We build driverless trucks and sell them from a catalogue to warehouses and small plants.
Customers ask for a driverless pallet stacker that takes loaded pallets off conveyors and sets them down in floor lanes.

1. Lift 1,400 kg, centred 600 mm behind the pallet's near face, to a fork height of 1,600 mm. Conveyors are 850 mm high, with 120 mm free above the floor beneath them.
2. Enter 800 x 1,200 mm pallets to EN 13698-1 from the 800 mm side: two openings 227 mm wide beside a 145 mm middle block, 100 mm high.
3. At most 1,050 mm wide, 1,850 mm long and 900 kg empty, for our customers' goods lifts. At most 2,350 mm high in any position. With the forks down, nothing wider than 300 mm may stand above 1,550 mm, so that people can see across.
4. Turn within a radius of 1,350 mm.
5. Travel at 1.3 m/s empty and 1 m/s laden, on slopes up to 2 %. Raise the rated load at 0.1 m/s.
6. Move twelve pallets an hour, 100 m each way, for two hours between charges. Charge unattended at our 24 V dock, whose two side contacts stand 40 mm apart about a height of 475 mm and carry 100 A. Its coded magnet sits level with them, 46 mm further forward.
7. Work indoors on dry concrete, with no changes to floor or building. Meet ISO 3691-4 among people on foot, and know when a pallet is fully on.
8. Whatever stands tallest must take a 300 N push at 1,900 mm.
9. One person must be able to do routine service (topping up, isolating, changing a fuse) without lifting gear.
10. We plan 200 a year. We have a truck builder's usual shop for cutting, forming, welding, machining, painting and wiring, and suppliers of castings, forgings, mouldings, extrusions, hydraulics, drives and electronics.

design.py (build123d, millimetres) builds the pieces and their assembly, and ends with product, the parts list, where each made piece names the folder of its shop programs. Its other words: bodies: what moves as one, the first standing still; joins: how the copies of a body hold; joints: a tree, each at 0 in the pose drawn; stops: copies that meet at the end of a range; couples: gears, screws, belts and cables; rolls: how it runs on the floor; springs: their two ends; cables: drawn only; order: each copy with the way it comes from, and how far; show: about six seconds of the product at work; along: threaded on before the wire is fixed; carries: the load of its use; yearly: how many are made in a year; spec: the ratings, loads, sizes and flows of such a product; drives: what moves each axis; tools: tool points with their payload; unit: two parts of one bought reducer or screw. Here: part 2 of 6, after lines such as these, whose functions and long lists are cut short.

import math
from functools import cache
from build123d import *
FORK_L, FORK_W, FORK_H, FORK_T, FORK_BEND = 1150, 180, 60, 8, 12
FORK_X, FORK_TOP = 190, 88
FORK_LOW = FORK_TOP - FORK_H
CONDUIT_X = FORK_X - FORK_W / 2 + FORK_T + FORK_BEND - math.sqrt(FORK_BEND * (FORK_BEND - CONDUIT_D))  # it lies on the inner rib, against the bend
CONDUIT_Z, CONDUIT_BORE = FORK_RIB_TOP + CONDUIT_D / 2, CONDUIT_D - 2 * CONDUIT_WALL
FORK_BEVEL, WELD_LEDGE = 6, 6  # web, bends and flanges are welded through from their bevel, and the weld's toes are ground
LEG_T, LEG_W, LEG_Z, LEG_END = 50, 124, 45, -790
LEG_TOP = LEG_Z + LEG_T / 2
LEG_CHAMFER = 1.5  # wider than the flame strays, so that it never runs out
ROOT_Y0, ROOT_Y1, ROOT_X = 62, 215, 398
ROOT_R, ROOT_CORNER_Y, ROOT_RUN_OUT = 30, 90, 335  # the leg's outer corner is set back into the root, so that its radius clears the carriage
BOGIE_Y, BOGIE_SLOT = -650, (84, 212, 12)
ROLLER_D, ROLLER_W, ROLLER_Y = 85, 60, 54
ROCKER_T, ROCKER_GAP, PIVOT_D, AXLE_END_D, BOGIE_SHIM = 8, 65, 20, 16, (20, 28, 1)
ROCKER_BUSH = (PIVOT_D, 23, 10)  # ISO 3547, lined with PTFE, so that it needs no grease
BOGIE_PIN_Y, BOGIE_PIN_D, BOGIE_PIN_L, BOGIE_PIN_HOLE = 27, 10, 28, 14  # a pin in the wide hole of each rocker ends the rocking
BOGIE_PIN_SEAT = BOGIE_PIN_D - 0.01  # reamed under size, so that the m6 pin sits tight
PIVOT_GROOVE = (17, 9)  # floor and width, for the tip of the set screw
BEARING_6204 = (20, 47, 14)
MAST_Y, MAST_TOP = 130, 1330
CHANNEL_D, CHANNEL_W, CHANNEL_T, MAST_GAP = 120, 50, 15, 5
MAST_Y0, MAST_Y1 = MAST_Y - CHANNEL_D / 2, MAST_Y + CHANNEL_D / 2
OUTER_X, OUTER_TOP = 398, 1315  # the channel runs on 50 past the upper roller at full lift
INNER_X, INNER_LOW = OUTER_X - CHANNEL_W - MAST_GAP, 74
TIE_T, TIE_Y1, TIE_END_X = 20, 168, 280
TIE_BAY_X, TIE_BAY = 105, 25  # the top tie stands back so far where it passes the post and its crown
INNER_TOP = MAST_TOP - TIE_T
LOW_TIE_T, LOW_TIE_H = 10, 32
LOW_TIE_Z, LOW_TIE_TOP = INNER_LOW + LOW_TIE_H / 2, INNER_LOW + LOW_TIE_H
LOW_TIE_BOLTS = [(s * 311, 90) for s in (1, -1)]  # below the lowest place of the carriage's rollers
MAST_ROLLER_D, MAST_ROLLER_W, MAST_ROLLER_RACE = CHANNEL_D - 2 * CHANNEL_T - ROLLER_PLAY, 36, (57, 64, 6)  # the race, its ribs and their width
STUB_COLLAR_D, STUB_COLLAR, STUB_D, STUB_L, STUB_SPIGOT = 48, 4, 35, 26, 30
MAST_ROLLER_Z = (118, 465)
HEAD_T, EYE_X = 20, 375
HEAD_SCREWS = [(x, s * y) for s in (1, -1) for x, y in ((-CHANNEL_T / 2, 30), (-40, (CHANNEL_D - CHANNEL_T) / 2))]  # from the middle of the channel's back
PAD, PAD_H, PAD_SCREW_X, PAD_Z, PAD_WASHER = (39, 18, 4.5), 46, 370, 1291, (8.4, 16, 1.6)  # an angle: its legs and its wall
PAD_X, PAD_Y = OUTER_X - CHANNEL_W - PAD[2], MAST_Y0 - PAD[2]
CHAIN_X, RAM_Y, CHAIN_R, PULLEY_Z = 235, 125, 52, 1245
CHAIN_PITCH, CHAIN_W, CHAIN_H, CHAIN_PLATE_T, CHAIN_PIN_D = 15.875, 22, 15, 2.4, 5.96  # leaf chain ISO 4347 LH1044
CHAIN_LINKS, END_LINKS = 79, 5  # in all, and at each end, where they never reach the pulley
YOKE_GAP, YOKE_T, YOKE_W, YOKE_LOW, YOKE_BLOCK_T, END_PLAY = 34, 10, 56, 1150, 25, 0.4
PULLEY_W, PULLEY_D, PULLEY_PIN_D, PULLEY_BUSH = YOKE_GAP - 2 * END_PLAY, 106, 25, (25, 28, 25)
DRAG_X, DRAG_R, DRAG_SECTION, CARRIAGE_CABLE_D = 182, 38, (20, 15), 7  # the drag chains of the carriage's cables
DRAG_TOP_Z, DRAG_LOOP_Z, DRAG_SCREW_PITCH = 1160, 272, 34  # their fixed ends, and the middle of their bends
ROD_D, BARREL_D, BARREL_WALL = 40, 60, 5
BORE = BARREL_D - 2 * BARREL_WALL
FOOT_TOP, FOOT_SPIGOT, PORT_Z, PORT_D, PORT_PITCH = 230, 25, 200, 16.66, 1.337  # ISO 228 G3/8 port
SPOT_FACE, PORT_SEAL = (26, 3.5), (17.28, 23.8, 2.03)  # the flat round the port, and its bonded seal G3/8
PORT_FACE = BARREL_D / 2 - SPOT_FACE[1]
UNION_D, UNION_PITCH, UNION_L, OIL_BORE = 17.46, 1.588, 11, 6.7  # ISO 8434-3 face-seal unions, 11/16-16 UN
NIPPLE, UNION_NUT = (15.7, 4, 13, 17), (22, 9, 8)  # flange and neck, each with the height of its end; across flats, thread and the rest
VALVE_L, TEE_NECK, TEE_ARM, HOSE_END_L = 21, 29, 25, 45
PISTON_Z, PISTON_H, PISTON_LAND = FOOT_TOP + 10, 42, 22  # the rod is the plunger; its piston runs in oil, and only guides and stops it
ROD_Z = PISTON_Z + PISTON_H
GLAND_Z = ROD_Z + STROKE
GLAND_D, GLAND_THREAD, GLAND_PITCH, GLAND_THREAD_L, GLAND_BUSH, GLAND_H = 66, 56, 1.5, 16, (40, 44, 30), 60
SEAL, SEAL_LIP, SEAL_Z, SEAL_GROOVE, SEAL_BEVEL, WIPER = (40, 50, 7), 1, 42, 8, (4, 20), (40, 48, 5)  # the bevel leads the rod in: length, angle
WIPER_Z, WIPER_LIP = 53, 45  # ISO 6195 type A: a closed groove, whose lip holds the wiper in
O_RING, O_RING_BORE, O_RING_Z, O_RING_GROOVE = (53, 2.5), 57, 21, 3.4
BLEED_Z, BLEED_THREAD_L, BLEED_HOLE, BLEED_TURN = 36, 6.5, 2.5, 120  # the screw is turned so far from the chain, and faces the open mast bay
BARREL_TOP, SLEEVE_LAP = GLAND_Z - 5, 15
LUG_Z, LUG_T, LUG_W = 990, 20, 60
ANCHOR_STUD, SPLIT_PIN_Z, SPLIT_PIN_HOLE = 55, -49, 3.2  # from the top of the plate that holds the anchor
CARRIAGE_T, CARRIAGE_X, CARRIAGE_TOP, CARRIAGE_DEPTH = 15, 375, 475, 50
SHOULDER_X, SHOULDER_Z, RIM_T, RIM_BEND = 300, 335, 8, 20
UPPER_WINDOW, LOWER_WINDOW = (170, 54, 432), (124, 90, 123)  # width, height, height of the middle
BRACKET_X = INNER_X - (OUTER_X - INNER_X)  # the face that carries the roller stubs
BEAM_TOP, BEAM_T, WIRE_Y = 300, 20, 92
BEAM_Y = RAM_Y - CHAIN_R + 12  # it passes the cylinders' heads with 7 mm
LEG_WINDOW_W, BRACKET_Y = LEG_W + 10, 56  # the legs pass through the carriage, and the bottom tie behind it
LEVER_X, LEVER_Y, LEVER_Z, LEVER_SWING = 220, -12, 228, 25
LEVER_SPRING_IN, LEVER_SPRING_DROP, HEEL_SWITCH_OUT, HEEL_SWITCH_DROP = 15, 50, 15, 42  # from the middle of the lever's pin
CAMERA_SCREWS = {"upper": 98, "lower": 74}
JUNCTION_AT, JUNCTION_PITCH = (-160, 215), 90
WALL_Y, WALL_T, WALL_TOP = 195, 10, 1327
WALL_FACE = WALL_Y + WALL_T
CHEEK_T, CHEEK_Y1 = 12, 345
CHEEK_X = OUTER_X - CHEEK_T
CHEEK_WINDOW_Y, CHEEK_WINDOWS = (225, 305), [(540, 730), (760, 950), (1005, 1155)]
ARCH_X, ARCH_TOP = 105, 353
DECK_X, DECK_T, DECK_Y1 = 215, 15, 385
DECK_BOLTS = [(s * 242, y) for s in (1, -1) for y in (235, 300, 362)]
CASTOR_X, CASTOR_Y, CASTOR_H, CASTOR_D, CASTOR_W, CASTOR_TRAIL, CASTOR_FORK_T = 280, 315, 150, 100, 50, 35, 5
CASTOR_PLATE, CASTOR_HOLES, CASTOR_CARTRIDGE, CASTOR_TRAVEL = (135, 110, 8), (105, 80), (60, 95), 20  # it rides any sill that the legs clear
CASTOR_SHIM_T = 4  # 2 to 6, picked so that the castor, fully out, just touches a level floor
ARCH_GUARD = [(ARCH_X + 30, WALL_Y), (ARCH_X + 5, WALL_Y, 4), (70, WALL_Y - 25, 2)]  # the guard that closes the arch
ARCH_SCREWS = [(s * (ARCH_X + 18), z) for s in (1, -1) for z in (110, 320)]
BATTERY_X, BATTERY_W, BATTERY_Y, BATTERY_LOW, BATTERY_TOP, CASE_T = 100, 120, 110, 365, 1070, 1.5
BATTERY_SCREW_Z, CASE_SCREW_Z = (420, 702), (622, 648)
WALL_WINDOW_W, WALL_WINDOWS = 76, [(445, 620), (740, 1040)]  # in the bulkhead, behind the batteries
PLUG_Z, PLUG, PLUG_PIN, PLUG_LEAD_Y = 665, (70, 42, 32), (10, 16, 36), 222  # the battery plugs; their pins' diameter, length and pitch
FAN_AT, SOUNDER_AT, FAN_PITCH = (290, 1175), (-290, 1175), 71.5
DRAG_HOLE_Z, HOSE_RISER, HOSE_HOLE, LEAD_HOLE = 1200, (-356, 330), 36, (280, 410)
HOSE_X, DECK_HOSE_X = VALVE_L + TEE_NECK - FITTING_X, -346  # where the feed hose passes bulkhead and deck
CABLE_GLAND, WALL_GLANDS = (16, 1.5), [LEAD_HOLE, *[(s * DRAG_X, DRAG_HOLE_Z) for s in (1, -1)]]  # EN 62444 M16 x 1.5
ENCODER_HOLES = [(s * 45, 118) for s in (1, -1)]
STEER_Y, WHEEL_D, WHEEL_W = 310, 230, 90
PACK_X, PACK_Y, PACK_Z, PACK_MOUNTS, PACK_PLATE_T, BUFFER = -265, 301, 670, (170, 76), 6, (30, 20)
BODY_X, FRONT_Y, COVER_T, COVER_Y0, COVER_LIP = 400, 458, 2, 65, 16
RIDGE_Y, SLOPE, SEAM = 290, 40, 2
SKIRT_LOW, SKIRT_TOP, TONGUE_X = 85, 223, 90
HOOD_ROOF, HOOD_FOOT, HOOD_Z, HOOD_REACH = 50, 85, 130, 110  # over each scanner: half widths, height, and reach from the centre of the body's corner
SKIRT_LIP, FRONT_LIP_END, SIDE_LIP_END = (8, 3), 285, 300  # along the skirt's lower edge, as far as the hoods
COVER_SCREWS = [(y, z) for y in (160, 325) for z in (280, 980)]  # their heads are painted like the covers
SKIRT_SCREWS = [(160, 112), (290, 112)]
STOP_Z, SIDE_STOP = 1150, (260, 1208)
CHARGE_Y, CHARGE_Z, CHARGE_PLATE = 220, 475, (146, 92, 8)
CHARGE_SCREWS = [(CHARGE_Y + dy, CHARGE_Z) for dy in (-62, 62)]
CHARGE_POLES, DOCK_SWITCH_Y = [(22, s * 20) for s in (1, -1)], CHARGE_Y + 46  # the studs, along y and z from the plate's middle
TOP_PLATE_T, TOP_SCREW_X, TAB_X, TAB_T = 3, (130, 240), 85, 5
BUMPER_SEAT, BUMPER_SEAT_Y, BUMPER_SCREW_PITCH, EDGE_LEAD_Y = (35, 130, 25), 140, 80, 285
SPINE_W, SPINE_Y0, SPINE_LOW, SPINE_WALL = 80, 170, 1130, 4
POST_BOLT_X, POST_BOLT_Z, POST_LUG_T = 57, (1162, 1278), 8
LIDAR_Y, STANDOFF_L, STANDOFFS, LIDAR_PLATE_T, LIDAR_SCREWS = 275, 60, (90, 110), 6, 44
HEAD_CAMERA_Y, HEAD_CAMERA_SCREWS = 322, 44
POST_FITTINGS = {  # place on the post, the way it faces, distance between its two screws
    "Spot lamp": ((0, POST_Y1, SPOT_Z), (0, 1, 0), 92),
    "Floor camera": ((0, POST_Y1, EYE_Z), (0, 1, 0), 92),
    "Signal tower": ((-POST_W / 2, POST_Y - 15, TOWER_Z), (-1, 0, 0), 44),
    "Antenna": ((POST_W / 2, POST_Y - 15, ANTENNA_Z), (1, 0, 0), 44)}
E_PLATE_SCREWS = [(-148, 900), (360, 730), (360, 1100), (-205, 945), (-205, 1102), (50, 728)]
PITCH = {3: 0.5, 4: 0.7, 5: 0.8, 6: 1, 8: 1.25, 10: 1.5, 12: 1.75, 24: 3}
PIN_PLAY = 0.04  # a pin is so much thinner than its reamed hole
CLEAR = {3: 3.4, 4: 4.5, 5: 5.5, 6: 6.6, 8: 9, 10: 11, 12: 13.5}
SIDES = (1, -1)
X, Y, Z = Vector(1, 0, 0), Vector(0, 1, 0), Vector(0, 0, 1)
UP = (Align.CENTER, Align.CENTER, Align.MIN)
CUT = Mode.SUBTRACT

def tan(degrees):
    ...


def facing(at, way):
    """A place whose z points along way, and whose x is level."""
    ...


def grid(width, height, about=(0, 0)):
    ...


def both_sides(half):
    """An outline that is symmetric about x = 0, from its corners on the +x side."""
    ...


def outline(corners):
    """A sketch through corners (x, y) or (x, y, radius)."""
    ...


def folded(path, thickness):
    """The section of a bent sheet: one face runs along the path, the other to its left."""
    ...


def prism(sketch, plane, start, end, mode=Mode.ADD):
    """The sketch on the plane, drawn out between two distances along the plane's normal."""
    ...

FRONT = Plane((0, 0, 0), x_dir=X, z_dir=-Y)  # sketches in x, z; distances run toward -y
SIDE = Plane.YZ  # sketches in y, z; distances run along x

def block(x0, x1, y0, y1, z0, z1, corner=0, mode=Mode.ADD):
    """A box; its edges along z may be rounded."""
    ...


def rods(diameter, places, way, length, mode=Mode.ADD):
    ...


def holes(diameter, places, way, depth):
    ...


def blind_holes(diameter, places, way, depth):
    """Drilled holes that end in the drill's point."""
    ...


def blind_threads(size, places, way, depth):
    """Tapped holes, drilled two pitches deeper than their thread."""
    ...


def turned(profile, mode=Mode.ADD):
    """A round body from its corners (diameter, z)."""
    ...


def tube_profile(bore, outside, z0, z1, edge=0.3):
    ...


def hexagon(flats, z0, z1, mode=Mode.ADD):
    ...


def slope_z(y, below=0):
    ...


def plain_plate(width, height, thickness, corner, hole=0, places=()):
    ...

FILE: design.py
def make_lidar_plate():
    with BuildPart() as plate:
        block(-58, 58, -78, 68, 0, LIDAR_PLATE_T, 8)
        holes(CLEAR[6], grid(*STANDOFFS, (0, -10)), Z, LIDAR_PLATE_T)
        holes(CLEAR[4], grid(LIDAR_SCREWS, LIDAR_SCREWS), Z, LIDAR_PLATE_T)
        holes(CLEAR[4], [(s * HEAD_CAMERA_SCREWS / 2, HEAD_CAMERA_Y - LIDAR_Y) for s in SIDES], Z, LIDAR_PLATE_T)
        holes(16, [(0, 0)], Z, LIDAR_PLATE_T)
    return plate.part


def make_lidar_base():
    with BuildPart() as base:
        block(-33, 33, -33, 33, 0, 46, 8)
        holes(4, grid(LIDAR_SCREWS, LIDAR_SCREWS), Z, 9)
    return base.part


def make_lidar_head():
    with BuildPart() as head:
        turned([(0, 46), (60, 46), (60, 52), (66, 54), (74, 80), (74, 91, 4), (0, 91)])
    return head.part


def make_head_camera():
    with BuildPart() as camera:
        prism(outline(both_sides([(36, -26, 8), (36, 0, 3)])), FRONT, -18, 10)
        holes(10, [(x, 18, -13) for x in (-22, 0, 22)], -Y, 1.5)
        holes(4, [(s * HEAD_CAMERA_SCREWS / 2, 0, 0) for s in SIDES], -Z, 9)
    return camera.part


def post_foot(name, height):
    """The flange by which a fitting is screwed to the post."""
    pitch = POST_FITTINGS[name][2]
    block(-pitch / 2 - 8, pitch / 2 + 8, -height / 2, height / 2, 0, 4, 6)
    holes(CLEAR[5], [(s * pitch / 2, 0, 0) for s in SIDES], Z, 4)


def make_spot_lamp():
    with BuildPart() as lamp:
        post_foot("Spot lamp", 30)
        turned([(0, 4), (44, 4), (78, 22, 10), (78, 52, 2), (68, 52), (68, 48), (0, 48)])
    return lamp.part


def make_spot_lens():
    with BuildPart() as lens:
        turned([(0, 48), (68, 48), (68, 53), (40, 60, 40), (0, 60)])
    return lens.part


def make_floor_camera():
    with BuildPart() as camera:
        post_foot("Floor camera", 36)
        prism(outline([(-22, 4), (22, 4), (22, 20, 4), (4, 46, 4), (-22, 24, 4)]), SIDE, -40, 40)
        holes(12, [(x, -9, 35.2) for x in (-22, 22)], (0, 22, -26), 2)
    return camera.part


TOWER_OUT, TOWER_D, TOWER_TIERS = 40, 50, (140, 190, 240, 290)  # heights above its foot


def make_signal_tower():
    with BuildPart() as tower:
        post_foot("Signal tower", 40)
        block(-14, 14, -16, 16, 4, TOWER_OUT + 14, 5)
        rods(18, [(0, 16, TOWER_OUT)], Y, 80)
        with Locations(facing((0, 96, TOWER_OUT), Y)):
            Cone(9, TOWER_D / 2, 19, align=UP)
        rods(TOWER_D, [(0, 115, TOWER_OUT)], Y, TOWER_TIERS[0] - 115)
    return tower.part


def make_tower_lens():
    with BuildPart() as lens:
        turned(tube_profile(0, TOWER_D, 0, TOWER_TIERS[1] - TOWER_TIERS[0], 1.5))
    return lens.part


def make_antenna():
    with BuildPart() as antenna:
        post_foot("Antenna", 20)
        rods(13, [(0, 0, 4)], Z, 20)
        rods(9, [(0, 0, 17)], Y, 125)
    return antenna.part


# ---------------------------------------------------------------- chassis

PRONG_X = (BOGIE_SLOT[0] + LEG_W) / 4  # the middle of the leg's wall beside the rollers


def leg_blank():
    """About its middle thickness, so that it turns over for the other side."""
    x0, x1, top = FORK_X - LEG_W / 2, FORK_X + LEG_W / 2, LEG_T / 2
    plan = [(0, ROOT_Y0), (x0, ROOT_Y0, 10), (x0, LEG_END, 40), (x1, LEG_END, 40), (x1, ROOT_CORNER_Y, ROOT_R), (ROOT_RUN_OUT, ROOT_Y0),
            (ROOT_X, ROOT_Y0), (ROOT_X, ROOT_Y1), (0, ROOT_Y1)]
    with BuildPart() as leg:
        prism(outline(plan), Plane.XY, -top, top)
        holes(300, [(0, STEER_Y, -top)], Z, LEG_T)  # the drive unit swings here
        width, length, corner = BOGIE_SLOT
        block(FORK_X - width / 2, FORK_X + width / 2, BOGIE_Y - length / 2, BOGIE_Y + length / 2, -top, top, corner, CUT)
        holes(PIVOT_D, [(x0, BOGIE_Y, 0)], X, LEG_W)
        holes(BOGIE_PIN_SEAT, [(x0, BOGIE_Y + BOGIE_PIN_Y, 0)], X, LEG_W)
        holes(8, [(FORK_X - PRONG_X, BOGIE_Y, -top)], Z, LEG_T)
        holes(FOOT_SPIGOT, [(CHAIN_X, RAM_Y, -top)], Z, LEG_T)
        holes(CLEAR[10], [(CHAIN_X, ROOT_Y1, 0)], -Y, ROOT_Y1 - RAM_Y)
        holes(8, [(*ENCODER_HOLES[0], -top)], Z, LEG_T)
    return leg.part


def cut_leg_edges(leg, side):
    """The flame-cut edges of one face: the outline, and the rollers' slot."""
    face = leg.faces().sort_by(Axis.Z)[-1 if side > 0 else 0]
    return face.outer_wire().edges(), max(face.inner_wires(), key=lambda wire: wire.length).edges()


def make_leg():
    with BuildPart() as leg:
        add(leg_blank())
        chamfer([edge for side in SIDES for edges in cut_leg_edges(leg, side) for edge in edges], LEG_CHAMFER)
    return leg.part


def channel(z0, z1):
    """Mast channel with its back at x = 0 and its flanges toward -x."""
    block(-CHANNEL_W, 0, -CHANNEL_D / 2, CHANNEL_D / 2, z0, z1)
    block(-CHANNEL_W, -CHANNEL_T, CHANNEL_T - CHANNEL_D / 2, CHANNEL_D / 2 - CHANNEL_T, z0, z1, mode=CUT)


def make_outer_upright():
    """Its holes are in pairs about its middle, so that one piece serves either side; none lies where a roller runs."""
    in_the_web = lambda screws: [(0, s * (y - MAST_Y), z) for y, z in screws if y < MAST_Y1 for s in SIDES]
    with BuildPart() as upright:
        channel(LEG_TOP, OUTER_TOP)
        holes(6, in_the_web(COVER_SCREWS + SKIRT_SCREWS), -X, CHANNEL_T)
        holes(5, in_the_web(CHARGE_SCREWS), -X, CHANNEL_T)
        for s in SIDES:
            holes(8, [(PAD_SCREW_X - OUTER_X, s * CHANNEL_D / 2, PAD_Z)], -s * Y, CHANNEL_T)
        blind_threads(8, [(x, y, OUTER_TOP) for x, y in HEAD_SCREWS], -Z, 13)
    return upright.part


PACK_BUFFERS = grid(*PACK_MOUNTS, (PACK_X, PACK_Z))
BATTERY_SCREWS = [(s * BATTERY_X, z) for s in SIDES for z in BATTERY_SCREW_Z]
VENT_SCREWS = [*grid(FAN_PITCH, FAN_PITCH, FAN_AT), *grid(FAN_PITCH, FAN_PITCH, SOUNDER_AT)]
DRAG_SCREW_X = [s * DRAG_X + t * DRAG_SCREW_PITCH / 2 for s in SIDES for t in SIDES]


def make_bulkhead():
    rim = [(SPINE_W / 2 + 1, SPINE_LOW - 2), (SPINE_W / 2 + 1, WALL_TOP), (CHEEK_X, WALL_TOP), (CHEEK_X, LEG_TOP), (ARCH_X, LEG_TOP), (ARCH_X, ARCH_TOP, 20)]
    through = lambda d, places: holes(d, [(x, 0, z) for x, z in places], Y, WALL_T)
    with BuildPart() as wall:
        prism(outline(both_sides(rim)), FRONT, -WALL_T, 0)
        with BuildSketch(FRONT):
            with Locations(*[(s * BATTERY_X, PLUG_Z) for s in SIDES]):
                RectangleRounded(PLUG[0] + 10, PLUG[2] + 10, 6)
            with Locations(*[(x, z + dz) for x, z in (FAN_AT, SOUNDER_AT) for dz in (-21, 0, 21)]):
                SlotOverall(56, 10.5)
            for low, high in WALL_WINDOWS:
                with Locations(*[(s * BATTERY_X, (low + high) / 2) for s in SIDES]):
                    RectangleRounded(WALL_WINDOW_W, high - low, 20)
            with Locations((HOSE_X, PORT_Z)):
                Circle(HOSE_HOLE / 2)
        extrude(amount=-WALL_T, mode=CUT)
        through(10, [(s * POST_BOLT_X, z) for s in SIDES for z in POST_BOLT_Z])
        through(CLEAR[8], BATTERY_SCREWS)
        through(8, PACK_BUFFERS)
        through(6, E_PLATE_SCREWS + ARCH_SCREWS)
        through(4, VENT_SCREWS)
        through(5, [(x, DRAG_TOP_Z) for x in DRAG_SCREW_X])
        through(CABLE_GLAND[0], WALL_GLANDS)
        blind_threads(5, [(s * x, WALL_T / 2, WALL_TOP) for s in SIDES for x in TOP_SCREW_X], -Z, 12)
    return wall.part


def make_cheek():
    knee, (rear, front) = RIDGE_Y - TOP_PLATE_T * tan(SLOPE / 2), CHEEK_WINDOW_Y
    rim = [(MAST_Y1, LEG_TOP), (ROOT_Y1, LEG_TOP), (ROOT_Y1 + 25, SKIRT_LOW + 5), (SIDE_LIP_END, SKIRT_LOW + 5), (CHEEK_Y1, HOOD_Z + 5),
           (CHEEK_Y1, slope_z(CHEEK_Y1, TOP_PLATE_T)), (knee, WALL_TOP, 10), (WALL_Y, WALL_TOP), (MAST_Y1, OUTER_TOP - 5)]
    through = lambda d, places: holes(d, [(0, y, z) for y, z in places], X, CHEEK_T)
    with BuildPart() as cheek:
        prism(outline(rim), SIDE, 0, CHEEK_T)
        through(56, [SIDE_STOP])
        through(30, [(CHARGE_Y + y, CHARGE_Z + z) for y, z in CHARGE_POLES])
        through(12, [(DOCK_SWITCH_Y, CHARGE_Z)])
        through(6, [(y, z) for y, z in COVER_SCREWS + SKIRT_SCREWS if y > MAST_Y1])
        through(5, [(y, z) for y, z in CHARGE_SCREWS if y > MAST_Y1])
        for low, high in CHEEK_WINDOWS:
            prism(outline([(y, z, 25) for y, z in ((rear, low), (front, low), (front, high), (rear, high))]), SIDE, 0, CHEEK_T, CUT)
    return cheek.part


def shelf_outline(front):
    cable_notch = [(CHEEK_X, EDGE_LEAD_Y - 8), (CHEEK_X - 16, EDGE_LEAD_Y - 8, 6), (CHEEK_X - 16, EDGE_LEAD_Y + 8, 6), (CHEEK_X, EDGE_LEAD_Y + 8)]
    return outline([(DECK_X, WALL_FACE), (CHEEK_X, WALL_FACE), *cable_notch, (CHEEK_X, CHEEK_Y1), (CHEEK_X - (front - CHEEK_Y1) * 1.8, front), (DECK_X, front, 10)])


def make_deck():
    with BuildPart() as deck:
        prism(shelf_outline(DECK_Y1), Plane.XY, -DECK_T / 2, DECK_T / 2)
        holes(CLEAR[12], [(x, y, -DECK_T / 2) for x, y in DECK_BOLTS if x > 0], Z, DECK_T)
        holes(HOSE_HOLE, [(-DECK_HOSE_X, HOSE_RISER[1], -DECK_T / 2)], Z, DECK_T)
    return deck.part


def make_castor_shelf():
    with BuildPart() as shelf:
        prism(shelf_outline(CASTOR_Y + 55), Plane.XY, -DECK_T / 2, DECK_T / 2)
        holes(10, [(x, y, -DECK_T / 2) for x, y in grid(*CASTOR_HOLES, (CASTOR_X, CASTOR_Y))], Z, DECK_T)
        holes(CASTOR_CARTRIDGE[0] + 2, [(CASTOR_X, CASTOR_Y, -DECK_T / 2)], Z, DECK_T)
    return shelf.part


def make_arch_guard():
    """Keeps hands in the mast bay from the steering gears and the drive wheel."""
    with BuildPart() as guard:
        prism(folded(both_sides(ARCH_GUARD), COVER_T), Plane.XY, LEG_TOP + 5, ARCH_TOP - 1)
        holes(CLEAR[6], [(x, WALL_Y, z) for x, z in ARCH_SCREWS], -Y, COVER_T)
    return guard.part


def make_hose_grommet():
    """Pushed into its hole up to the flange."""
    with BuildPart() as grommet:
        turned([(HOSE_HOLE - 6, -DECK_T), (HOSE_HOLE - 2, -DECK_T), (HOSE_HOLE + 0.4, 2 - DECK_T), (HOSE_HOLE + 0.4, 0), (HOSE_HOLE + 8, 0), (HOSE_HOLE + 8, 2.5, 1), (HOSE_HOLE - 6, 2.5)])
    return grommet.part


def make_cable_gland():
    with BuildPart() as gland:
        turned([(0, -8), (CABLE_GLAND[0], -8), (CABLE_GLAND[0], 0), (15.2, 0), (15.2, 5.5), (21.2, 5.5), (21.2, 19), (15.2, 25), (0, 25)])
        hexagon(19, 0, 3.5)
        Hole(10 / 2)
    return gland.part


def make_battery_shelf():
    with BuildPart() as shelf:
        prism(outline(both_sides([(BATTERY_X + BATTERY_W / 2 + 3, BATTERY_Y - 2, 8), (BATTERY_X + BATTERY_W / 2 + 3, WALL_Y)])), Plane.XY, -WALL_T, 0)
    return shelf.part


def make_cylinder_lug():
    """Steadies the barrel and holds the chain's fixed end."""
    with BuildPart() as lug:
        block(-LUG_W / 2, LUG_W / 2, 18, WALL_Y - RAM_Y, 0, LUG_T)
        holes(BARREL_D + 0.6, [(0, 0, 0)], Z, LUG_T)
        holes(CLEAR[12], [(0, CHAIN_R, 0)], Z, LUG_T)
    return lug.part


def make_mast_head():
    """Screwed onto the end of the outer upright, it ties the flanges together and carries a lifting eye."""
    with BuildPart() as head:
        block(-CHANNEL_W, 0, -CHANNEL_D / 2, CHANNEL_D / 2, 0, HEAD_T, 3)
        holes(CLEAR[8], HEAD_SCREWS, Z, HEAD_T)
        holes(12, [(EYE_X - OUTER_X, 0)], Z, HEAD_T)
    return head.part


def make_guide_pad():
    """Its long leg is screwed to the outer upright; the short one, dressed to the gap, lies between the uprights and guides the inner one."""
    long, short, wall = PAD
    with BuildPart() as pad:
        prism(outline([(0, 0), (long, 0), (long, wall), (wall, wall), (wall, short), (0, short)]), Plane.XY, -PAD_H / 2, PAD_H / 2)
        holes(CLEAR[8], [(PAD_SCREW_X - PAD_X, 0, 0)], Y, wall)
    return pad.part


def make_lifting_eye():
    """DIN 580 M12."""
    with BuildPart() as eye:
        turned([(0, -20.5), (10, -20.5), (12, -19.5), (12, 0), (30, 0), (30, 4.5), (8, 10), (0, 10)])
        with Locations(Location((0, 0, 26), (90, 0, 0))):
            Torus(21, 6)
    return eye.part


# ---------------------------------------------------------------- load rollers and castors

AXLE_DROP = LEG_Z - ROLLER_D / 2


def make_rocker():
    with BuildPart() as rocker:
        block(-ROLLER_Y - 19, ROLLER_Y + 19, -AXLE_DROP - 18, 20, 0, ROCKER_T, 16)
        holes(ROCKER_BUSH[1], [(0, 0)], Z, ROCKER_T)
        holes(AXLE_END_D, [(s * ROLLER_Y, -AXLE_DROP) for s in SIDES], Z, ROCKER_T)
        holes(BOGIE_PIN_HOLE, [(BOGIE_PIN_Y, 0)], Z, ROCKER_T)
    return rocker.part


AXLE_SEAT_D, AXLE_PRESS_D = BEARING_6204[0] + 0.01, AXLE_END_D + 0.04


def make_roller_axle():
    bore, _, width = BEARING_6204
    half = [(25, ROLLER_W / 2 - width), (AXLE_SEAT_D, ROLLER_W / 2 - width), (AXLE_SEAT_D, ROCKER_GAP / 2 - 0.5), (bore - 1, ROCKER_GAP / 2), (AXLE_PRESS_D, ROCKER_GAP / 2),
            (AXLE_PRESS_D, ROCKER_GAP / 2 + ROCKER_T - 0.5), (AXLE_END_D - 1, ROCKER_GAP / 2 + ROCKER_T), (0, ROCKER_GAP / 2 + ROCKER_T)]
    with BuildPart() as axle:
        turned([*half, *[(d, -z) for d, z in reversed(half)]])
    return axle.part


PIVOT_GROOVE_Z = LEG_W / 2 - PRONG_X - PIVOT_GROOVE[1] / 2


def make_bogie_pivot():
    d, (floor, width) = PIVOT_D - PIN_PLAY, PIVOT_GROOVE
    with BuildPart() as pivot:
        turned(tube_profile(0, d, 0, LEG_W, 1))
        turned(tube_profile(floor, d + 2, PIVOT_GROOVE_Z, PIVOT_GROOVE_Z + width, 0.1), CUT)
    return pivot.part


def make_bogie_stop_pin():
    """ISO 8735, m6 in a reamed hole; it is drawn by its thread when the rollers are changed."""
    with BuildPart() as pin:
        turned(tube_profile(0, BOGIE_PIN_D + 0.012, 0, BOGIE_PIN_L, 0.8))
        blind_threads(6, [(0, 0, BOGIE_PIN_L)], -Z, 10)
    return pin.part


def make_load_roller():
    seat, width = BEARING_6204[1] - 0.02, BEARING_6204[2]  # the outer rings are pressed in
    half = [(40, ROLLER_W / 2 - width), (seat, ROLLER_W / 2 - width), (seat, ROLLER_W / 2), (ROLLER_D, ROLLER_W / 2, 4)]
    with BuildPart() as roller:
        turned([*half, *[(c[0], -c[1], *c[2:]) for c in reversed(half)]])
    return roller.part


def sleeve(bore, outside, length, edge=0.3):
    with BuildPart() as bush:
        turned(tube_profile(bore, outside, 0, length, edge))
    return bush.part


def make_bearing_inner():
    return sleeve(BEARING_6204[0], 28.6, BEARING_6204[2])


def make_bearing_outer():
    return sleeve(28.7, *BEARING_6204[1:])


def make_castor_shim():
    with BuildPart() as shim:
        add(plain_plate(*CASTOR_PLATE[:2], CASTOR_SHIM_T, 10, CLEAR[10], grid(*CASTOR_HOLES)))
        holes(CASTOR_CARTRIDGE[0] + 2, [(0, 0)], Z, CASTOR_SHIM_T)
    return shim.part


CASTOR_RACE_Z = -CASTOR_PLATE[2] - CASTOR_TRAVEL
CASTOR_CROWN_Z = CASTOR_RACE_Z - 8
CASTOR_STEM, CASTOR_GUIDE, CASTOR_RACE, CASTOR_PIN = 32, 52, 80, 16


def make_castor_plate():
    (length, width, t), (cartridge, height) = CASTOR_PLATE, CASTOR_CARTRIDGE
    with BuildPart() as plate:
        block(-length / 2, length / 2, -width / 2, width / 2, -t, 0, 10)
        holes(CLEAR[10], grid(*CASTOR_HOLES), -Z, t)
        turned(tube_profile(0, cartridge, -1, height, 1))  # the cartridge of the spring
        turned([(0, -t), (CASTOR_STEM + 0.1, -t), (CASTOR_STEM + 0.1, 6), (CASTOR_GUIDE + 0.1, 6), (CASTOR_GUIDE + 0.1, height - 4), (0, height - 4)], CUT)
    return plate.part


def make_castor_plunger():
    """Guide, upper race and king pin."""
    race, crown = CASTOR_RACE_Z, CASTOR_CROWN_Z - CASTOR_FORK_T - 0.1
    with BuildPart() as plunger:
        turned([(0, 18), (CASTOR_GUIDE, 18), (CASTOR_GUIDE, 6), (CASTOR_STEM, 6), (CASTOR_STEM, race), (CASTOR_RACE, race), (CASTOR_RACE, race - 4), (CASTOR_PIN, race - 4),
                (CASTOR_PIN, crown), (CASTOR_PIN + 10, crown), (CASTOR_PIN, crown - 4), (0, crown - 4)])
    return plunger.part


CASTOR_AXLE = Vector(0, -CASTOR_TRAIL, CASTOR_D / 2 - CASTOR_H)


def make_castor_fork():
    top, low, side, crown = CASTOR_CROWN_Z, CASTOR_AXLE.Z - 16, CASTOR_W / 2 + 3 + CASTOR_FORK_T, CASTOR_RACE / 2 + 3
    with BuildPart() as fork:
        prism(folded(both_sides([(side, -CASTOR_H), (side, top, 2 * CASTOR_FORK_T)]), CASTOR_FORK_T), FRONT, -CASTOR_D, CASTOR_D)
        prism(outline([(crown, top), (crown, top - 14), (6 - CASTOR_TRAIL, low, 10), (-CASTOR_TRAIL - 19, low, 10), (-crown, top - 14), (-crown, top)]), SIDE, -side, side, Mode.INTERSECT)
        turned([(0, top), (CASTOR_RACE + 4, top), (CASTOR_RACE, top + 3.95), (0, top + 3.95)])  # lower race
        holes(CASTOR_PIN + 0.2, [(0, 0, top - CASTOR_FORK_T)], Z, 20)
        rods(12, [CASTOR_AXLE - X * (side + 8)], X, 2 * side + 16)
        for s in SIDES:
            rods(19, [CASTOR_AXLE + X * s * side], s * X, 7)
    return fork.part


def make_castor_wheel():
    hub = CASTOR_W / 2 + 2.8
    half = [(12.2, hub), (40, hub), (40, 10), (70, 10), (76, CASTOR_W / 2), (CASTOR_D, CASTOR_W / 2, 5)]
    with BuildPart() as wheel:
        turned([*half, *[(c[0], -c[1], *c[2:]) for c in reversed(half)]])
    return wheel.part


# ---------------------------------------------------------------- inner mast

def make_inner_upright():
    with BuildPart() as upright:
        channel(INNER_LOW, INNER_TOP)
        holes(STUB_SPIGOT, [(0, 0, z) for z in MAST_ROLLER_Z], -X, CHANNEL_T)
        for s in SIDES:  # both flanges are tapped below the end of their tracks, so that one piece serves either side
            holes(12, [(x - INNER_X, s * CHANNEL_D / 2, z) for x, z in LOW_TIE_BOLTS if x > 0], -s * Y, CHANNEL_T)
    return upright.part


def make_top_tie():
    half = [(INNER_X, MAST_Y0, 3), (INNER_X, MAST_Y1, 3), (TIE_END_X, MAST_Y1, 10), (TIE_END_X - MAST_Y1 + TIE_Y1, TIE_Y1, 10), (TIE_BAY_X + TIE_BAY, TIE_Y1, 10), (TIE_BAY_X, TIE_Y1 - TIE_BAY, 20)]
    with BuildPart() as tie:
        prism(outline(both_sides(half)), Plane.XY, 0, TIE_T)
        holes(20, [(s * CHAIN_X, RAM_Y, 0) for s in SIDES], Z, TIE_T)  # a key reaches the rod's screw through these
        for s in SIDES:  # room for the carriage's upper rollers in the overtravel
            block(s * (BRACKET_X + 2), s * (INNER_X - CHANNEL_T), MAST_Y - 37, MAST_Y + 37, 0, TIE_T, 3, CUT)
    return tie.part


def make_bottom_tie():
    return plain_plate(2 * INNER_X, LOW_TIE_H, LOW_TIE_T, 6, CLEAR[12], [(x, z - LOW_TIE_Z) for x, z in LOW_TIE_BOLTS])


def make_yoke_cheek():
    with BuildPart() as cheek:
        prism(outline(both_sides([(YOKE_W / 2, YOKE_LOW), (YOKE_W / 2, INNER_TOP)])), SIDE, -YOKE_T / 2, YOKE_T / 2)
        holes(PULLEY_PIN_D, [(-YOKE_T / 2, 0, PULLEY_Z)], X, YOKE_T)
    return cheek.part


def make_yoke_block():
    with BuildPart() as seat:
        block(-YOKE_GAP / 2, YOKE_GAP / 2, 4 - YOKE_W / 2, YOKE_W / 2 - 4, 0, YOKE_BLOCK_T)
        holes(CLEAR[12], [(0, 0)], Z, YOKE_BLOCK_T)
    return seat.part

def make_roller_stub():
    """It is welded round its collar. Its spigot fills the hole in the web and is dressed flush, for the thrust rollers run over it."""
    spigot, seat, end = STUB_SPIGOT - 0.1, STUB_D + 0.03, STUB_COLLAR + STUB_L
    with BuildPart() as stub:
        turned([(0, -CHANNEL_T), (spigot - 0.6, -CHANNEL_T), (spigot, 0.3 - CHANNEL_T), (spigot, 0), (STUB_COLLAR_D, 0), (STUB_COLLAR_D, STUB_COLLAR),
                (seat, STUB_COLLAR), (seat, end - 1), (seat - 2, end), (0, end)])
    return stub.part


def make_mast_roller_hub():
    """The inner ring, with the small roller in its end that takes the side thrust."""
    (race, ribs, rib), end, floor = MAST_ROLLER_RACE, MAST_ROLLER_W - 1, STUB_L + 1
    with BuildPart() as hub:
        turned([(STUB_D, 0), (ribs, 0), (ribs, rib), (race, rib), (race, end - rib), (ribs, end - rib), (ribs, end), (0, end), (0, floor), (STUB_D, floor)])
        rods(6.4, [(-8, 0, end - 2.4)], X, 16)
    return hub.part


def make_mast_roller_tyre():
    (race, ribs, rib), end = (size + play for size, play in zip(MAST_ROLLER_RACE, (0.1, 0.1, 0.05))), MAST_ROLLER_W - 1
    with BuildPart() as tyre:
        turned([(ribs, 0.5), (MAST_ROLLER_D, 0.5, 1), (MAST_ROLLER_D, end, 1), (ribs, end), (ribs, end - rib), (race, end - rib), (race, rib), (ribs, rib)])
    return tyre.part


# ---------------------------------------------------------------- cylinders, pulleys and chain anchors

FOOT_H, FOOT_PLUG, FOOT_RECESS, FOOT_PIN_L = FOOT_TOP - LEG_TOP, 10, (34, 4), 42
FOOT_BORE, PORT_DEPTH = (10, FOOT_TOP + 8 - PORT_Z), (13, 25)


def make_cylinder_foot():
    """z = 0 on the leg; the port looks along +x."""
    top, plug = FOOT_H + FOOT_PLUG, BORE - 0.4
    floor, port = top - FOOT_RECESS[1], [(PORT_FACE, 0, PORT_Z - LEG_TOP)]
    with BuildPart() as foot:
        turned([(0, -FOOT_PIN_L), (FOOT_SPIGOT - 2.2, -FOOT_PIN_L), (FOOT_SPIGOT - 0.2, 1 - FOOT_PIN_L), (FOOT_SPIGOT - 0.2, 0), (BARREL_D - 2, 0), (BARREL_D, 1), (BARREL_D, FOOT_H), (plug, FOOT_H),
                (plug, top - 1), (plug - 2, top), (FOOT_RECESS[0], top), (FOOT_RECESS[0], floor), (0, floor)])
        blind_holes(FOOT_BORE[0], [(0, 0, floor)], -Z, FOOT_BORE[1])
        holes(SPOT_FACE[0], port, X, BARREL_D / 2)
        blind_holes(15.25, port, -X, PORT_DEPTH[1])
        holes(PORT_D, port, -X, PORT_DEPTH[0])
        holes(10, [(0, -FOOT_SPIGOT, LEG_Z - LEG_TOP)], Y, 2 * FOOT_SPIGOT)
    return foot.part


BARREL_L, BARREL_LEAD_IN = BARREL_TOP - FOOT_TOP, 3


def make_barrel():
    """Cylinder tube, sold honed to H8; its mouth leads the piston in."""
    with BuildPart() as barrel:
        turned([(BORE, 0), (BARREL_D, 0), (BARREL_D, BARREL_L), (BORE + 2 * BARREL_LEAD_IN * tan(20), BARREL_L), (BORE, BARREL_L - BARREL_LEAD_IN)])
    return barrel.part


SLEEVE_H, SLEEVE_RELIEF, GLAND_RELIEF = GLAND_Z + GLAND_BUSH[2] - BARREL_TOP, GLAND_Z - BARREL_TOP, GLAND_THREAD - 2.5
SLEEVE_THREAD_L, GLAND_RELIEF_L = GLAND_THREAD_L + 1, 3


def make_gland_sleeve():
    """Above its thread lies the bore in which the gland's O-ring seals. It is tacked to the barrel with its own bare gland screwed home and the bleed hole aimed."""
    thread_top = SLEEVE_RELIEF + SLEEVE_THREAD_L
    with BuildPart() as collar:
        turned([(BARREL_D + 1.4, -SLEEVE_LAP), (GLAND_D, -SLEEVE_LAP), (GLAND_D, SLEEVE_H), (O_RING_BORE + 6 * tan(15), SLEEVE_H), (O_RING_BORE, SLEEVE_H - 3), (O_RING_BORE, thread_top),
                (GLAND_THREAD, thread_top - 0.5), (GLAND_THREAD, SLEEVE_RELIEF), (O_RING_BORE, SLEEVE_RELIEF), (O_RING_BORE, 0), (BARREL_D + 0.4, 0), (BARREL_D + 0.4, 0.5 - SLEEVE_LAP)])
    return collar.part


def make_gland():
    """From the oil outward it holds the guide bush, the bleed screw, the rod seal and the wiper."""
    _, seat, length = GLAND_BUSH
    land, spigot, neck_top = ROD_D + 0.4, O_RING_BORE - 0.1, GLAND_THREAD_L + GLAND_RELIEF_L
    bleed = [(0, GLAND_D / 2, BLEED_Z)]
    with BuildPart() as gland:
        turned([(seat + 0.6, 0), (GLAND_THREAD - 3, 0), (GLAND_THREAD, 1.5), (GLAND_THREAD, GLAND_THREAD_L), (GLAND_RELIEF, GLAND_THREAD_L), (GLAND_RELIEF, neck_top), (spigot, neck_top),
                (spigot, length), (GLAND_D, length), (GLAND_D, GLAND_H - 1), (GLAND_D - 2, GLAND_H), (WIPER_LIP + 0.6, GLAND_H), (WIPER_LIP, GLAND_H - 0.3), (WIPER_LIP, WIPER_Z), (land, WIPER_Z),
                (land, length), (seat, length), (seat, 0.3)])
        holes(SEAL[1], [(0, 0, SEAL_Z)], Z, SEAL_GROOVE)
        holes(WIPER[1], [(0, 0, WIPER_Z)], Z, WIPER[2])
        turned([(O_RING[0], O_RING_Z), (GLAND_D, O_RING_Z), (GLAND_D, O_RING_Z + O_RING_GROOVE), (O_RING[0], O_RING_Z + O_RING_GROOVE)], CUT)
        blind_threads(6, bleed, -Y, BLEED_THREAD_L)
        holes(BLEED_HOLE, bleed, -Y, GLAND_D / 2)
        blind_holes(4, [(s * 28.5, 0, GLAND_H) for s in SIDES], -Z, 4)  # for a pin spanner
    return gland.part


def make_rod_seal():
    """A U-cup with its lips free: its heel lies at z = 0, and its lips open toward the oil."""
    bore, outside, height = SEAL
    middle = (bore + outside) / 2
    with BuildPart() as seal:
        turned([(bore + 0.6, 0), (outside, 0), (outside, 2.8), (outside + SEAL_LIP, 5.7), (outside - 1.2, height), (middle + 2, height), (middle, 3.9), (middle - 2, height),
                (bore + 1.2, height), (bore - SEAL_LIP, 5.7), (bore, 2.8)])
    return seal.part


def make_o_ring():
    with BuildPart() as cord:
        Torus(sum(O_RING) / 2, O_RING[1] / 2)
    return cord.part


def make_bleed_screw():
    """z = 0 on the gland's side; its cone shuts the small hole under its thread."""
    seat = BLEED_THREAD_L + 2 * PITCH[6] + (5 - BLEED_HOLE) / 2 / tan(59)
    with BuildPart() as screw:
        turned([(0, 0), (6, 0), (6, -5), (BLEED_HOLE + 2, -5.7), (BLEED_HOLE + 2, 1 - seat), (BLEED_HOLE - 1, -0.5 - seat), (0, -0.5 - seat)])
        hexagon(3, -3, 0, CUT)
    return screw.part


def make_wiper():
    """Its foot lies in the gland's groove, under the lip."""
    bore, outside, height = WIPER
    foot, neck, top = height - 0.2, WIPER_LIP - 0.4, height + 4
    with BuildPart() as wiper:
        turned([(bore + 2, 0), (outside, 0), (outside + SEAL_LIP, 1), (outside + SEAL_LIP, foot), (neck, foot), (neck, top - 2), (bore + 1.5, top), (bore, top), (bore, top - 1.5)])
    return wiper.part


ROD_L, ROD_THREAD_L, ROD_SOCKET_L = YOKE_LOW - ROD_Z, 24, 34
PISTON_THREAD, PISTON_STUD, PISTON_RELIEF, PISTON_NECK, OIL_WAY = 24, 30, 6, 19.6, (8, 6, 32)  # the way's bore, cross hole and height


def make_piston_rod():
    bevel, angle = SEAL_BEVEL
    with BuildPart() as rod:
        turned([(0, 0), (ROD_D - 2, 0), (ROD_D, 1), (ROD_D, ROD_L - bevel), (ROD_D - 2 * bevel * tan(angle), ROD_L), (0, ROD_L)])
        blind_threads(PISTON_THREAD, [(0, 0, 0)], Z, ROD_SOCKET_L)
        blind_threads(12, [(0, 0, ROD_L)], -Z, ROD_THREAD_L)
    return rod.part


def make_piston():
    """The oil passes through it to the room round the rod; its collar meets the gland at full lift."""
    land, collar, top, relief = BORE - 0.3, BORE - 2, PISTON_H + PISTON_STUD, PISTON_H + PISTON_RELIEF
    bore, cross, height = OIL_WAY
    with BuildPart() as piston:  # its stud screws into the rod, with threadlocker
        turned([(0, 0), (land - 2, 0), (land, 1), (land, PISTON_LAND - 1), (collar, PISTON_LAND), (collar, PISTON_H - 0.3), (collar - 0.6, PISTON_H), (PISTON_NECK, PISTON_H),
                (PISTON_NECK, relief), (PISTON_THREAD, relief), (PISTON_THREAD, top - 2), (PISTON_THREAD - 4, top), (0, top)])
        blind_holes(bore, [(0, 0, 0)], Z, height + cross / 2 + 1)
        holes(cross, [(0, -BORE / 2, height)], Y, BORE)
    return piston.part


CHAIN_GROOVE = (2 * CHAIN_R - CHAIN_H, CHAIN_W + 2)  # floor, width


def make_chain_pulley():
    bore, side, (floor, groove) = PULLEY_BUSH[1], PULLEY_W / 2, CHAIN_GROOVE
    half = [(bore, side - 0.5), (bore + 1, side), (PULLEY_D - 2, side), (PULLEY_D, side - 1), (PULLEY_D, groove / 2), (floor, groove / 2)]
    with BuildPart() as wheel:
        turned([*half, *[(d, -z) for d, z in reversed(half)]])
    return wheel.part


PULLEY_PIN_GROOVE, LEVER_PIN_GROOVE = (23.9, 1.3), (6, 0.75)  # for DIN 471 25 x 1.2 and DIN 6799 6
PIN_HEAD_X = CHAIN_X - YOKE_GAP / 2 - YOKE_T
PIN_GRIP = YOKE_GAP + 2 * YOKE_T + END_PLAY / 2


def headed_pin(d, grip, head, groove, slot, end):
    """z = 0 under the head; a groove for the clip lies at the end of the grip."""
    with BuildPart() as pin:
        turned([(0, -head[1]), (head[0] - 1, -head[1]), (head[0], 0.5 - head[1]), (head[0], 0), (d, 0), (d, grip), (groove, grip), (groove, grip + slot), (d, grip + slot),
                (d, grip + end - 0.8), (d - 1.6, grip + end), (0, grip + end)])
    return pin.part


def make_pulley_pin():
    return headed_pin(PULLEY_PIN_D - PIN_PLAY, PIN_GRIP, (34, 4), *PULLEY_PIN_GROOVE, 4.5)


def make_pulley_circlip():
    inner, lugs = PULLEY_PIN_GROOVE[0] / 2, [(s * 4.1, -13.7) for s in SIDES]
    with BuildPart() as clip:
        with BuildSketch():
            with Locations((0, 0.6)):
                Circle(inner + 2.4)
            with Locations(*lugs):
                RectangleRounded(4, 4.8, 0.5)
                Circle(1, mode=CUT)
            Circle(inner, mode=CUT)
            Rectangle(4.2, 2 * inner, align=(Align.CENTER, Align.MAX), mode=CUT)
        extrude(amount=1.2)
    return clip.part


def make_lever_clip():
    with BuildPart() as clip:
        with BuildSketch():
            Circle(6)
            Circle(LEVER_PIN_GROOVE[0] / 2, mode=CUT)
            Rectangle(5.2, 12, align=(Align.CENTER, Align.MAX), mode=CUT)
        extrude(amount=0.7)
    return clip.part


ANCHOR_PIN_Z = (2 * PULLEY_Z - LUG_Z - LUG_T - BEAM_TOP + math.pi * CHAIN_R - CHAIN_LINKS * CHAIN_PITCH) / 2  # above the plate that holds the anchor
CHAIN_END_Z = ANCHOR_PIN_Z + END_LINKS * CHAIN_PITCH
INNER_PLATES = [s * (2 * CHAIN_PLATE_T + 0.1) for s in SIDES]  # the middles of the two pairs in the 4 x 4 lacing


def make_chain_anchor():
    """z = 0 on the plate that holds it. The chain's last inner plates lie in its two slots."""
    slot = CHAIN_PLATE_T + 0.1
    with BuildPart() as anchor:
        turned([(0, -ANCHOR_STUD), (10, -ANCHOR_STUD), (12, 1 - ANCHOR_STUD), (12, 20), (0, 20)])
        prism(outline(both_sides([(9, 20), (9, ANCHOR_PIN_Z + 7.5, 7)])), SIDE, -CHAIN_W / 2 - 4, CHAIN_W / 2 + 4)
        for x in INNER_PLATES:
            block(x - slot, x + slot, -9, 9, ANCHOR_PIN_Z - 9, ANCHOR_PIN_Z + 9, mode=CUT)
        rods(CHAIN_PIN_D, [(-CHAIN_W / 2 - 6, 0, ANCHOR_PIN_Z)], X, CHAIN_W + 12)
        holes(SPLIT_PIN_HOLE, [(-6, 0, SPLIT_PIN_Z)], X, 12)
    return anchor.part


def make_lift_chain():
    """The links at one end of a chain; the run between its two ends is drawn round."""
    t, pins = CHAIN_PLATE_T, [ANCHOR_PIN_Z + k * CHAIN_PITCH for k in range(END_LINKS + 1)]
    inner, outer = [(x - t, x + t) for x in INNER_PLATES], [(-t, t), *[(s * (3 * t + 0.2), s * (4 * t + 0.2)) for s in SIDES]]
    with BuildSketch() as plate:
        with Locations((0, 0), (0, CHAIN_PITCH)):
            Circle(CHAIN_H / 2)
        Rectangle(0.7 * CHAIN_H, CHAIN_PITCH, align=(Align.CENTER, Align.MIN))
    with BuildPart() as chain:
        rods(CHAIN_PIN_D, [(-CHAIN_W / 2, 0, z) for z in pins[1:]], X, CHAIN_W)
        for k, z in enumerate(pins[:-1]):
            for x0, x1 in outer if k % 2 else inner:
                prism(Pos(0, z) * plate.sketch, SIDE, x0, x1)
        holes(CHAIN_PIN_D + 0.06, [(-CHAIN_W / 2, 0, pins[0])], X, CHAIN_W)
    return chain.part


SPLIT_PIN_OPENED_D = 2.8  # diameter over both legs
SPLIT_PIN_OPENED_L = 20  # length from the eye's foot to the end of the short leg
SPLIT_PIN_OPENED_C = 5.6  # width of the eye
SPLIT_PIN_OPENED_B = 6.4  # height of the eye
SPLIT_PIN_OPENED_A = 3.2  # the long leg beyond the short one
SPLIT_PIN_OPENED_PIN = 12  # diameter of the pin or bolt that it goes through
SPLIT_PIN_OPENED_OPEN = 60  # angle by which each leg is bent


def make_split_pin_opened_pin():
    gap = 0.01 * SPLIT_PIN_OPENED_D  # half the play between the legs
    r = (SPLIT_PIN_OPENED_C - SPLIT_PIN_OPENED_D) / 2 + gap  # inside of the eye
    h = SPLIT_PIN_OPENED_B - SPLIT_PIN_OPENED_C / 2  # its centre
    r_foot = (h * h + gap * gap - r * r) / (2 * (r - gap))
    x, z = (r_foot + gap) * r / (r_foot + r), r_foot * h / (r_foot + r)
    with BuildPart() as pin:
        for side, length in ((1, SPLIT_PIN_OPENED_L + SPLIT_PIN_OPENED_A), (-1, SPLIT_PIN_OPENED_L)):
            with BuildSketch() as section:  # half-round wire, the flat inside
                Circle(SPLIT_PIN_OPENED_D / 2)
                with Locations((side * (gap - SPLIT_PIN_OPENED_D), 0)):
                    Rectangle(2 * SPLIT_PIN_OPENED_D, 2 * SPLIT_PIN_OPENED_D, mode=Mode.SUBTRACT)
            bend, turn = SPLIT_PIN_OPENED_D, math.radians(SPLIT_PIN_OPENED_OPEN)
            x_bent, z_bent = side * (gap + bend - bend * math.cos(turn)), -SPLIT_PIN_OPENED_PIN - bend * math.sin(turn)
            tail = length - SPLIT_PIN_OPENED_PIN - bend * turn
            with BuildLine(Plane.XZ) as leg:
                Line((side * gap, 0), (side * gap, -SPLIT_PIN_OPENED_PIN))
                TangentArc((side * gap, -SPLIT_PIN_OPENED_PIN), (x_bent, z_bent), tangent=(0, -1))
                Line((x_bent, z_bent), (x_bent + side * tail * math.sin(turn), z_bent - tail * math.cos(turn)))
            sweep(section.sketch, path=leg.line)
        with BuildLine(Plane.XZ) as eye_line:
            foot = TangentArc((-gap, 0), (-x, z), tangent=(0, 1))
            eye = TangentArc((-x, z), (x, z), tangent=foot % 1)
            TangentArc((x, z), (gap, 0), tangent=eye % 1)
        sweep(section.sketch, path=eye_line.line)
    return pin.part


DRAG_OFF = (WALL_Y - BEAM_Y) / 2 - DRAG_R  # from the face that an end is screwed to, to the middle of the drag chain


def make_drag_chain_end():
    """z = 0 on the face that it is screwed to; the cable passes along its own y."""
    width, height = DRAG_SECTION
    with BuildPart() as end:
        block(-DRAG_SCREW_PITCH / 2 - 6, DRAG_SCREW_PITCH / 2 + 6, -9, 9, 0, 4, 3)
        block(-width / 2, width / 2, -9, 9, 4, DRAG_OFF + height / 2)
        block(2.5 - width / 2, width / 2 - 2.5, -9, 9, DRAG_OFF - 5, DRAG_OFF + 5, mode=CUT)
        holes(CLEAR[5], [(s * DRAG_SCREW_PITCH / 2, 0) for s in SIDES], Z, 4)
    return end.part


def swivel_nipple():
    """The flat face that a union nut draws onto the O-ring of a male end, and the neck along which the nut slides back."""
    flange, flange_top, neck, neck_top = NIPPLE
    turned([(0, 0), (flange, 0), (flange, flange_top), (neck, flange_top), (neck, neck_top), (0, neck_top)])


def make_burst_valve():
    """Straight, so that it may stop at any angle: a G3/8 stud, a hexagon and a male union end."""
    with BuildPart() as valve:  # the O-rings in the faces of the male ends stay undrawn
        turned([(0, -12), (PORT_D, -12), (PORT_D, 0), (25, 0), (25, 2), (UNION_D, 2), (UNION_D, VALVE_L), (0, VALVE_L)])
        hexagon(22, 2, VALVE_L - UNION_L)
        Hole(OIL_BORE / 2)
    return valve.part


def make_swivel_tee():
    """It is aimed at the bulkhead's grommet, and then its nut is tightened."""
    middle = Vector(0, 0, TEE_NECK)
    with BuildPart() as tee:
        swivel_nipple()
        block(-9.5, TEE_ARM - UNION_L, -9.5, 9.5, NIPPLE[3], TEE_NECK + TEE_ARM - UNION_L, 2)
        for way in (X, Z):
            rods(UNION_D, [middle], way, TEE_ARM)
        holes(OIL_BORE, [(0, 0, 0)], Z, TEE_NECK + TEE_ARM)
        holes(OIL_BORE - 0.2, [middle], X, TEE_ARM)
    return tee.part


def make_hose_end():
    with BuildPart() as end:
        swivel_nipple()
        turned(tube_profile(0, 21, NIPPLE[3], HOSE_END_L, 1))  # the crimped ferrule
        Hole(OIL_BORE / 2)
    return end.part


def make_union_nut():
    """z = 0 at the faces that it draws together."""
    (flats, thread, rest), (flange, flange_top, neck, _) = UNION_NUT, NIPPLE
    with BuildPart() as nut:
        hexagon(flats, -thread, rest)
        turned([(0, -thread), (UNION_D, -thread), (UNION_D, 0), (flange + 0.3, 0), (flange + 0.3, flange_top), (neck + 0.2, flange_top), (neck + 0.2, rest), (0, rest)], CUT)
    return nut.part


# ---------------------------------------------------------------- carriage and forks

CARRIAGE_EDGE = both_sides([(CARRIAGE_X, FORK_LOW), (CARRIAGE_X, SHOULDER_Z, RIM_BEND), (SHOULDER_X, CARRIAGE_TOP, RIM_BEND)])
LEVER_BLOCK_SCREWS = [(s * LEVER_X + dx, LEVER_Z - 14) for s in SIDES for dx in (-18, 18)]
CARRIAGE_FITTINGS = [(s * CAMERA_SCREWS[name], window[2]) for name, window in (("upper", UPPER_WINDOW), ("lower", LOWER_WINDOW)) for s in SIDES]
JUNCTION_SCREWS = [(JUNCTION_AT[0], JUNCTION_AT[1] + s * JUNCTION_PITCH / 2) for s in SIDES]
HEEL_SWITCHES = [(s * (LEVER_X + HEEL_SWITCH_OUT), LEVER_Z - HEEL_SWITCH_DROP) for s in SIDES]
SPRING_PEGS = [(s * (LEVER_X - LEVER_SPRING_IN), LEVER_Z - LEVER_SPRING_DROP) for s in SIDES]
LEG_WINDOW_TOP, LEG_WINDOW_R = FORK_TOP - FORK_T - WELD_LEDGE, 4


def make_carriage_plate():
    with BuildPart() as plate:
        prism(outline(CARRIAGE_EDGE), FRONT, -CARRIAGE_T, 0)
        with BuildSketch(FRONT):
            for width, height, z in (UPPER_WINDOW, LOWER_WINDOW):
                with Locations((0, z)):
                    RectangleRounded(width, height, 6)
            with Locations(*[(s * FORK_X, FORK_LOW) for s in SIDES]):  # the legs pass here
                RectangleRounded(LEG_WINDOW_W, 2 * (LEG_WINDOW_TOP - FORK_LOW), LEG_WINDOW_R)
        extrude(amount=-CARRIAGE_T, mode=CUT)
        holes(CONDUIT_BORE, [(s * CONDUIT_X, 0, CONDUIT_Z) for s in SIDES], Y, CARRIAGE_T)
        holes(12, [(x, 0, z) for x, z in HEEL_SWITCHES], Y, CARRIAGE_T)
        holes(CLEAR[6], [(x, 0, z) for x, z in LEVER_BLOCK_SCREWS], Y, CARRIAGE_T)
        holes(5, [(x, 0, z) for x, z in SPRING_PEGS], Y, CARRIAGE_T)
        blind_threads(5, [(x, CARRIAGE_T, z) for x, z in CARRIAGE_FITTINGS + JUNCTION_SCREWS], -Y, 9)
    return plate.part


def make_carriage_rim():
    with BuildPart() as rim:
        prism(folded(CARRIAGE_EDGE, RIM_T), FRONT, -CARRIAGE_DEPTH, -CARRIAGE_T)
    return rim.part
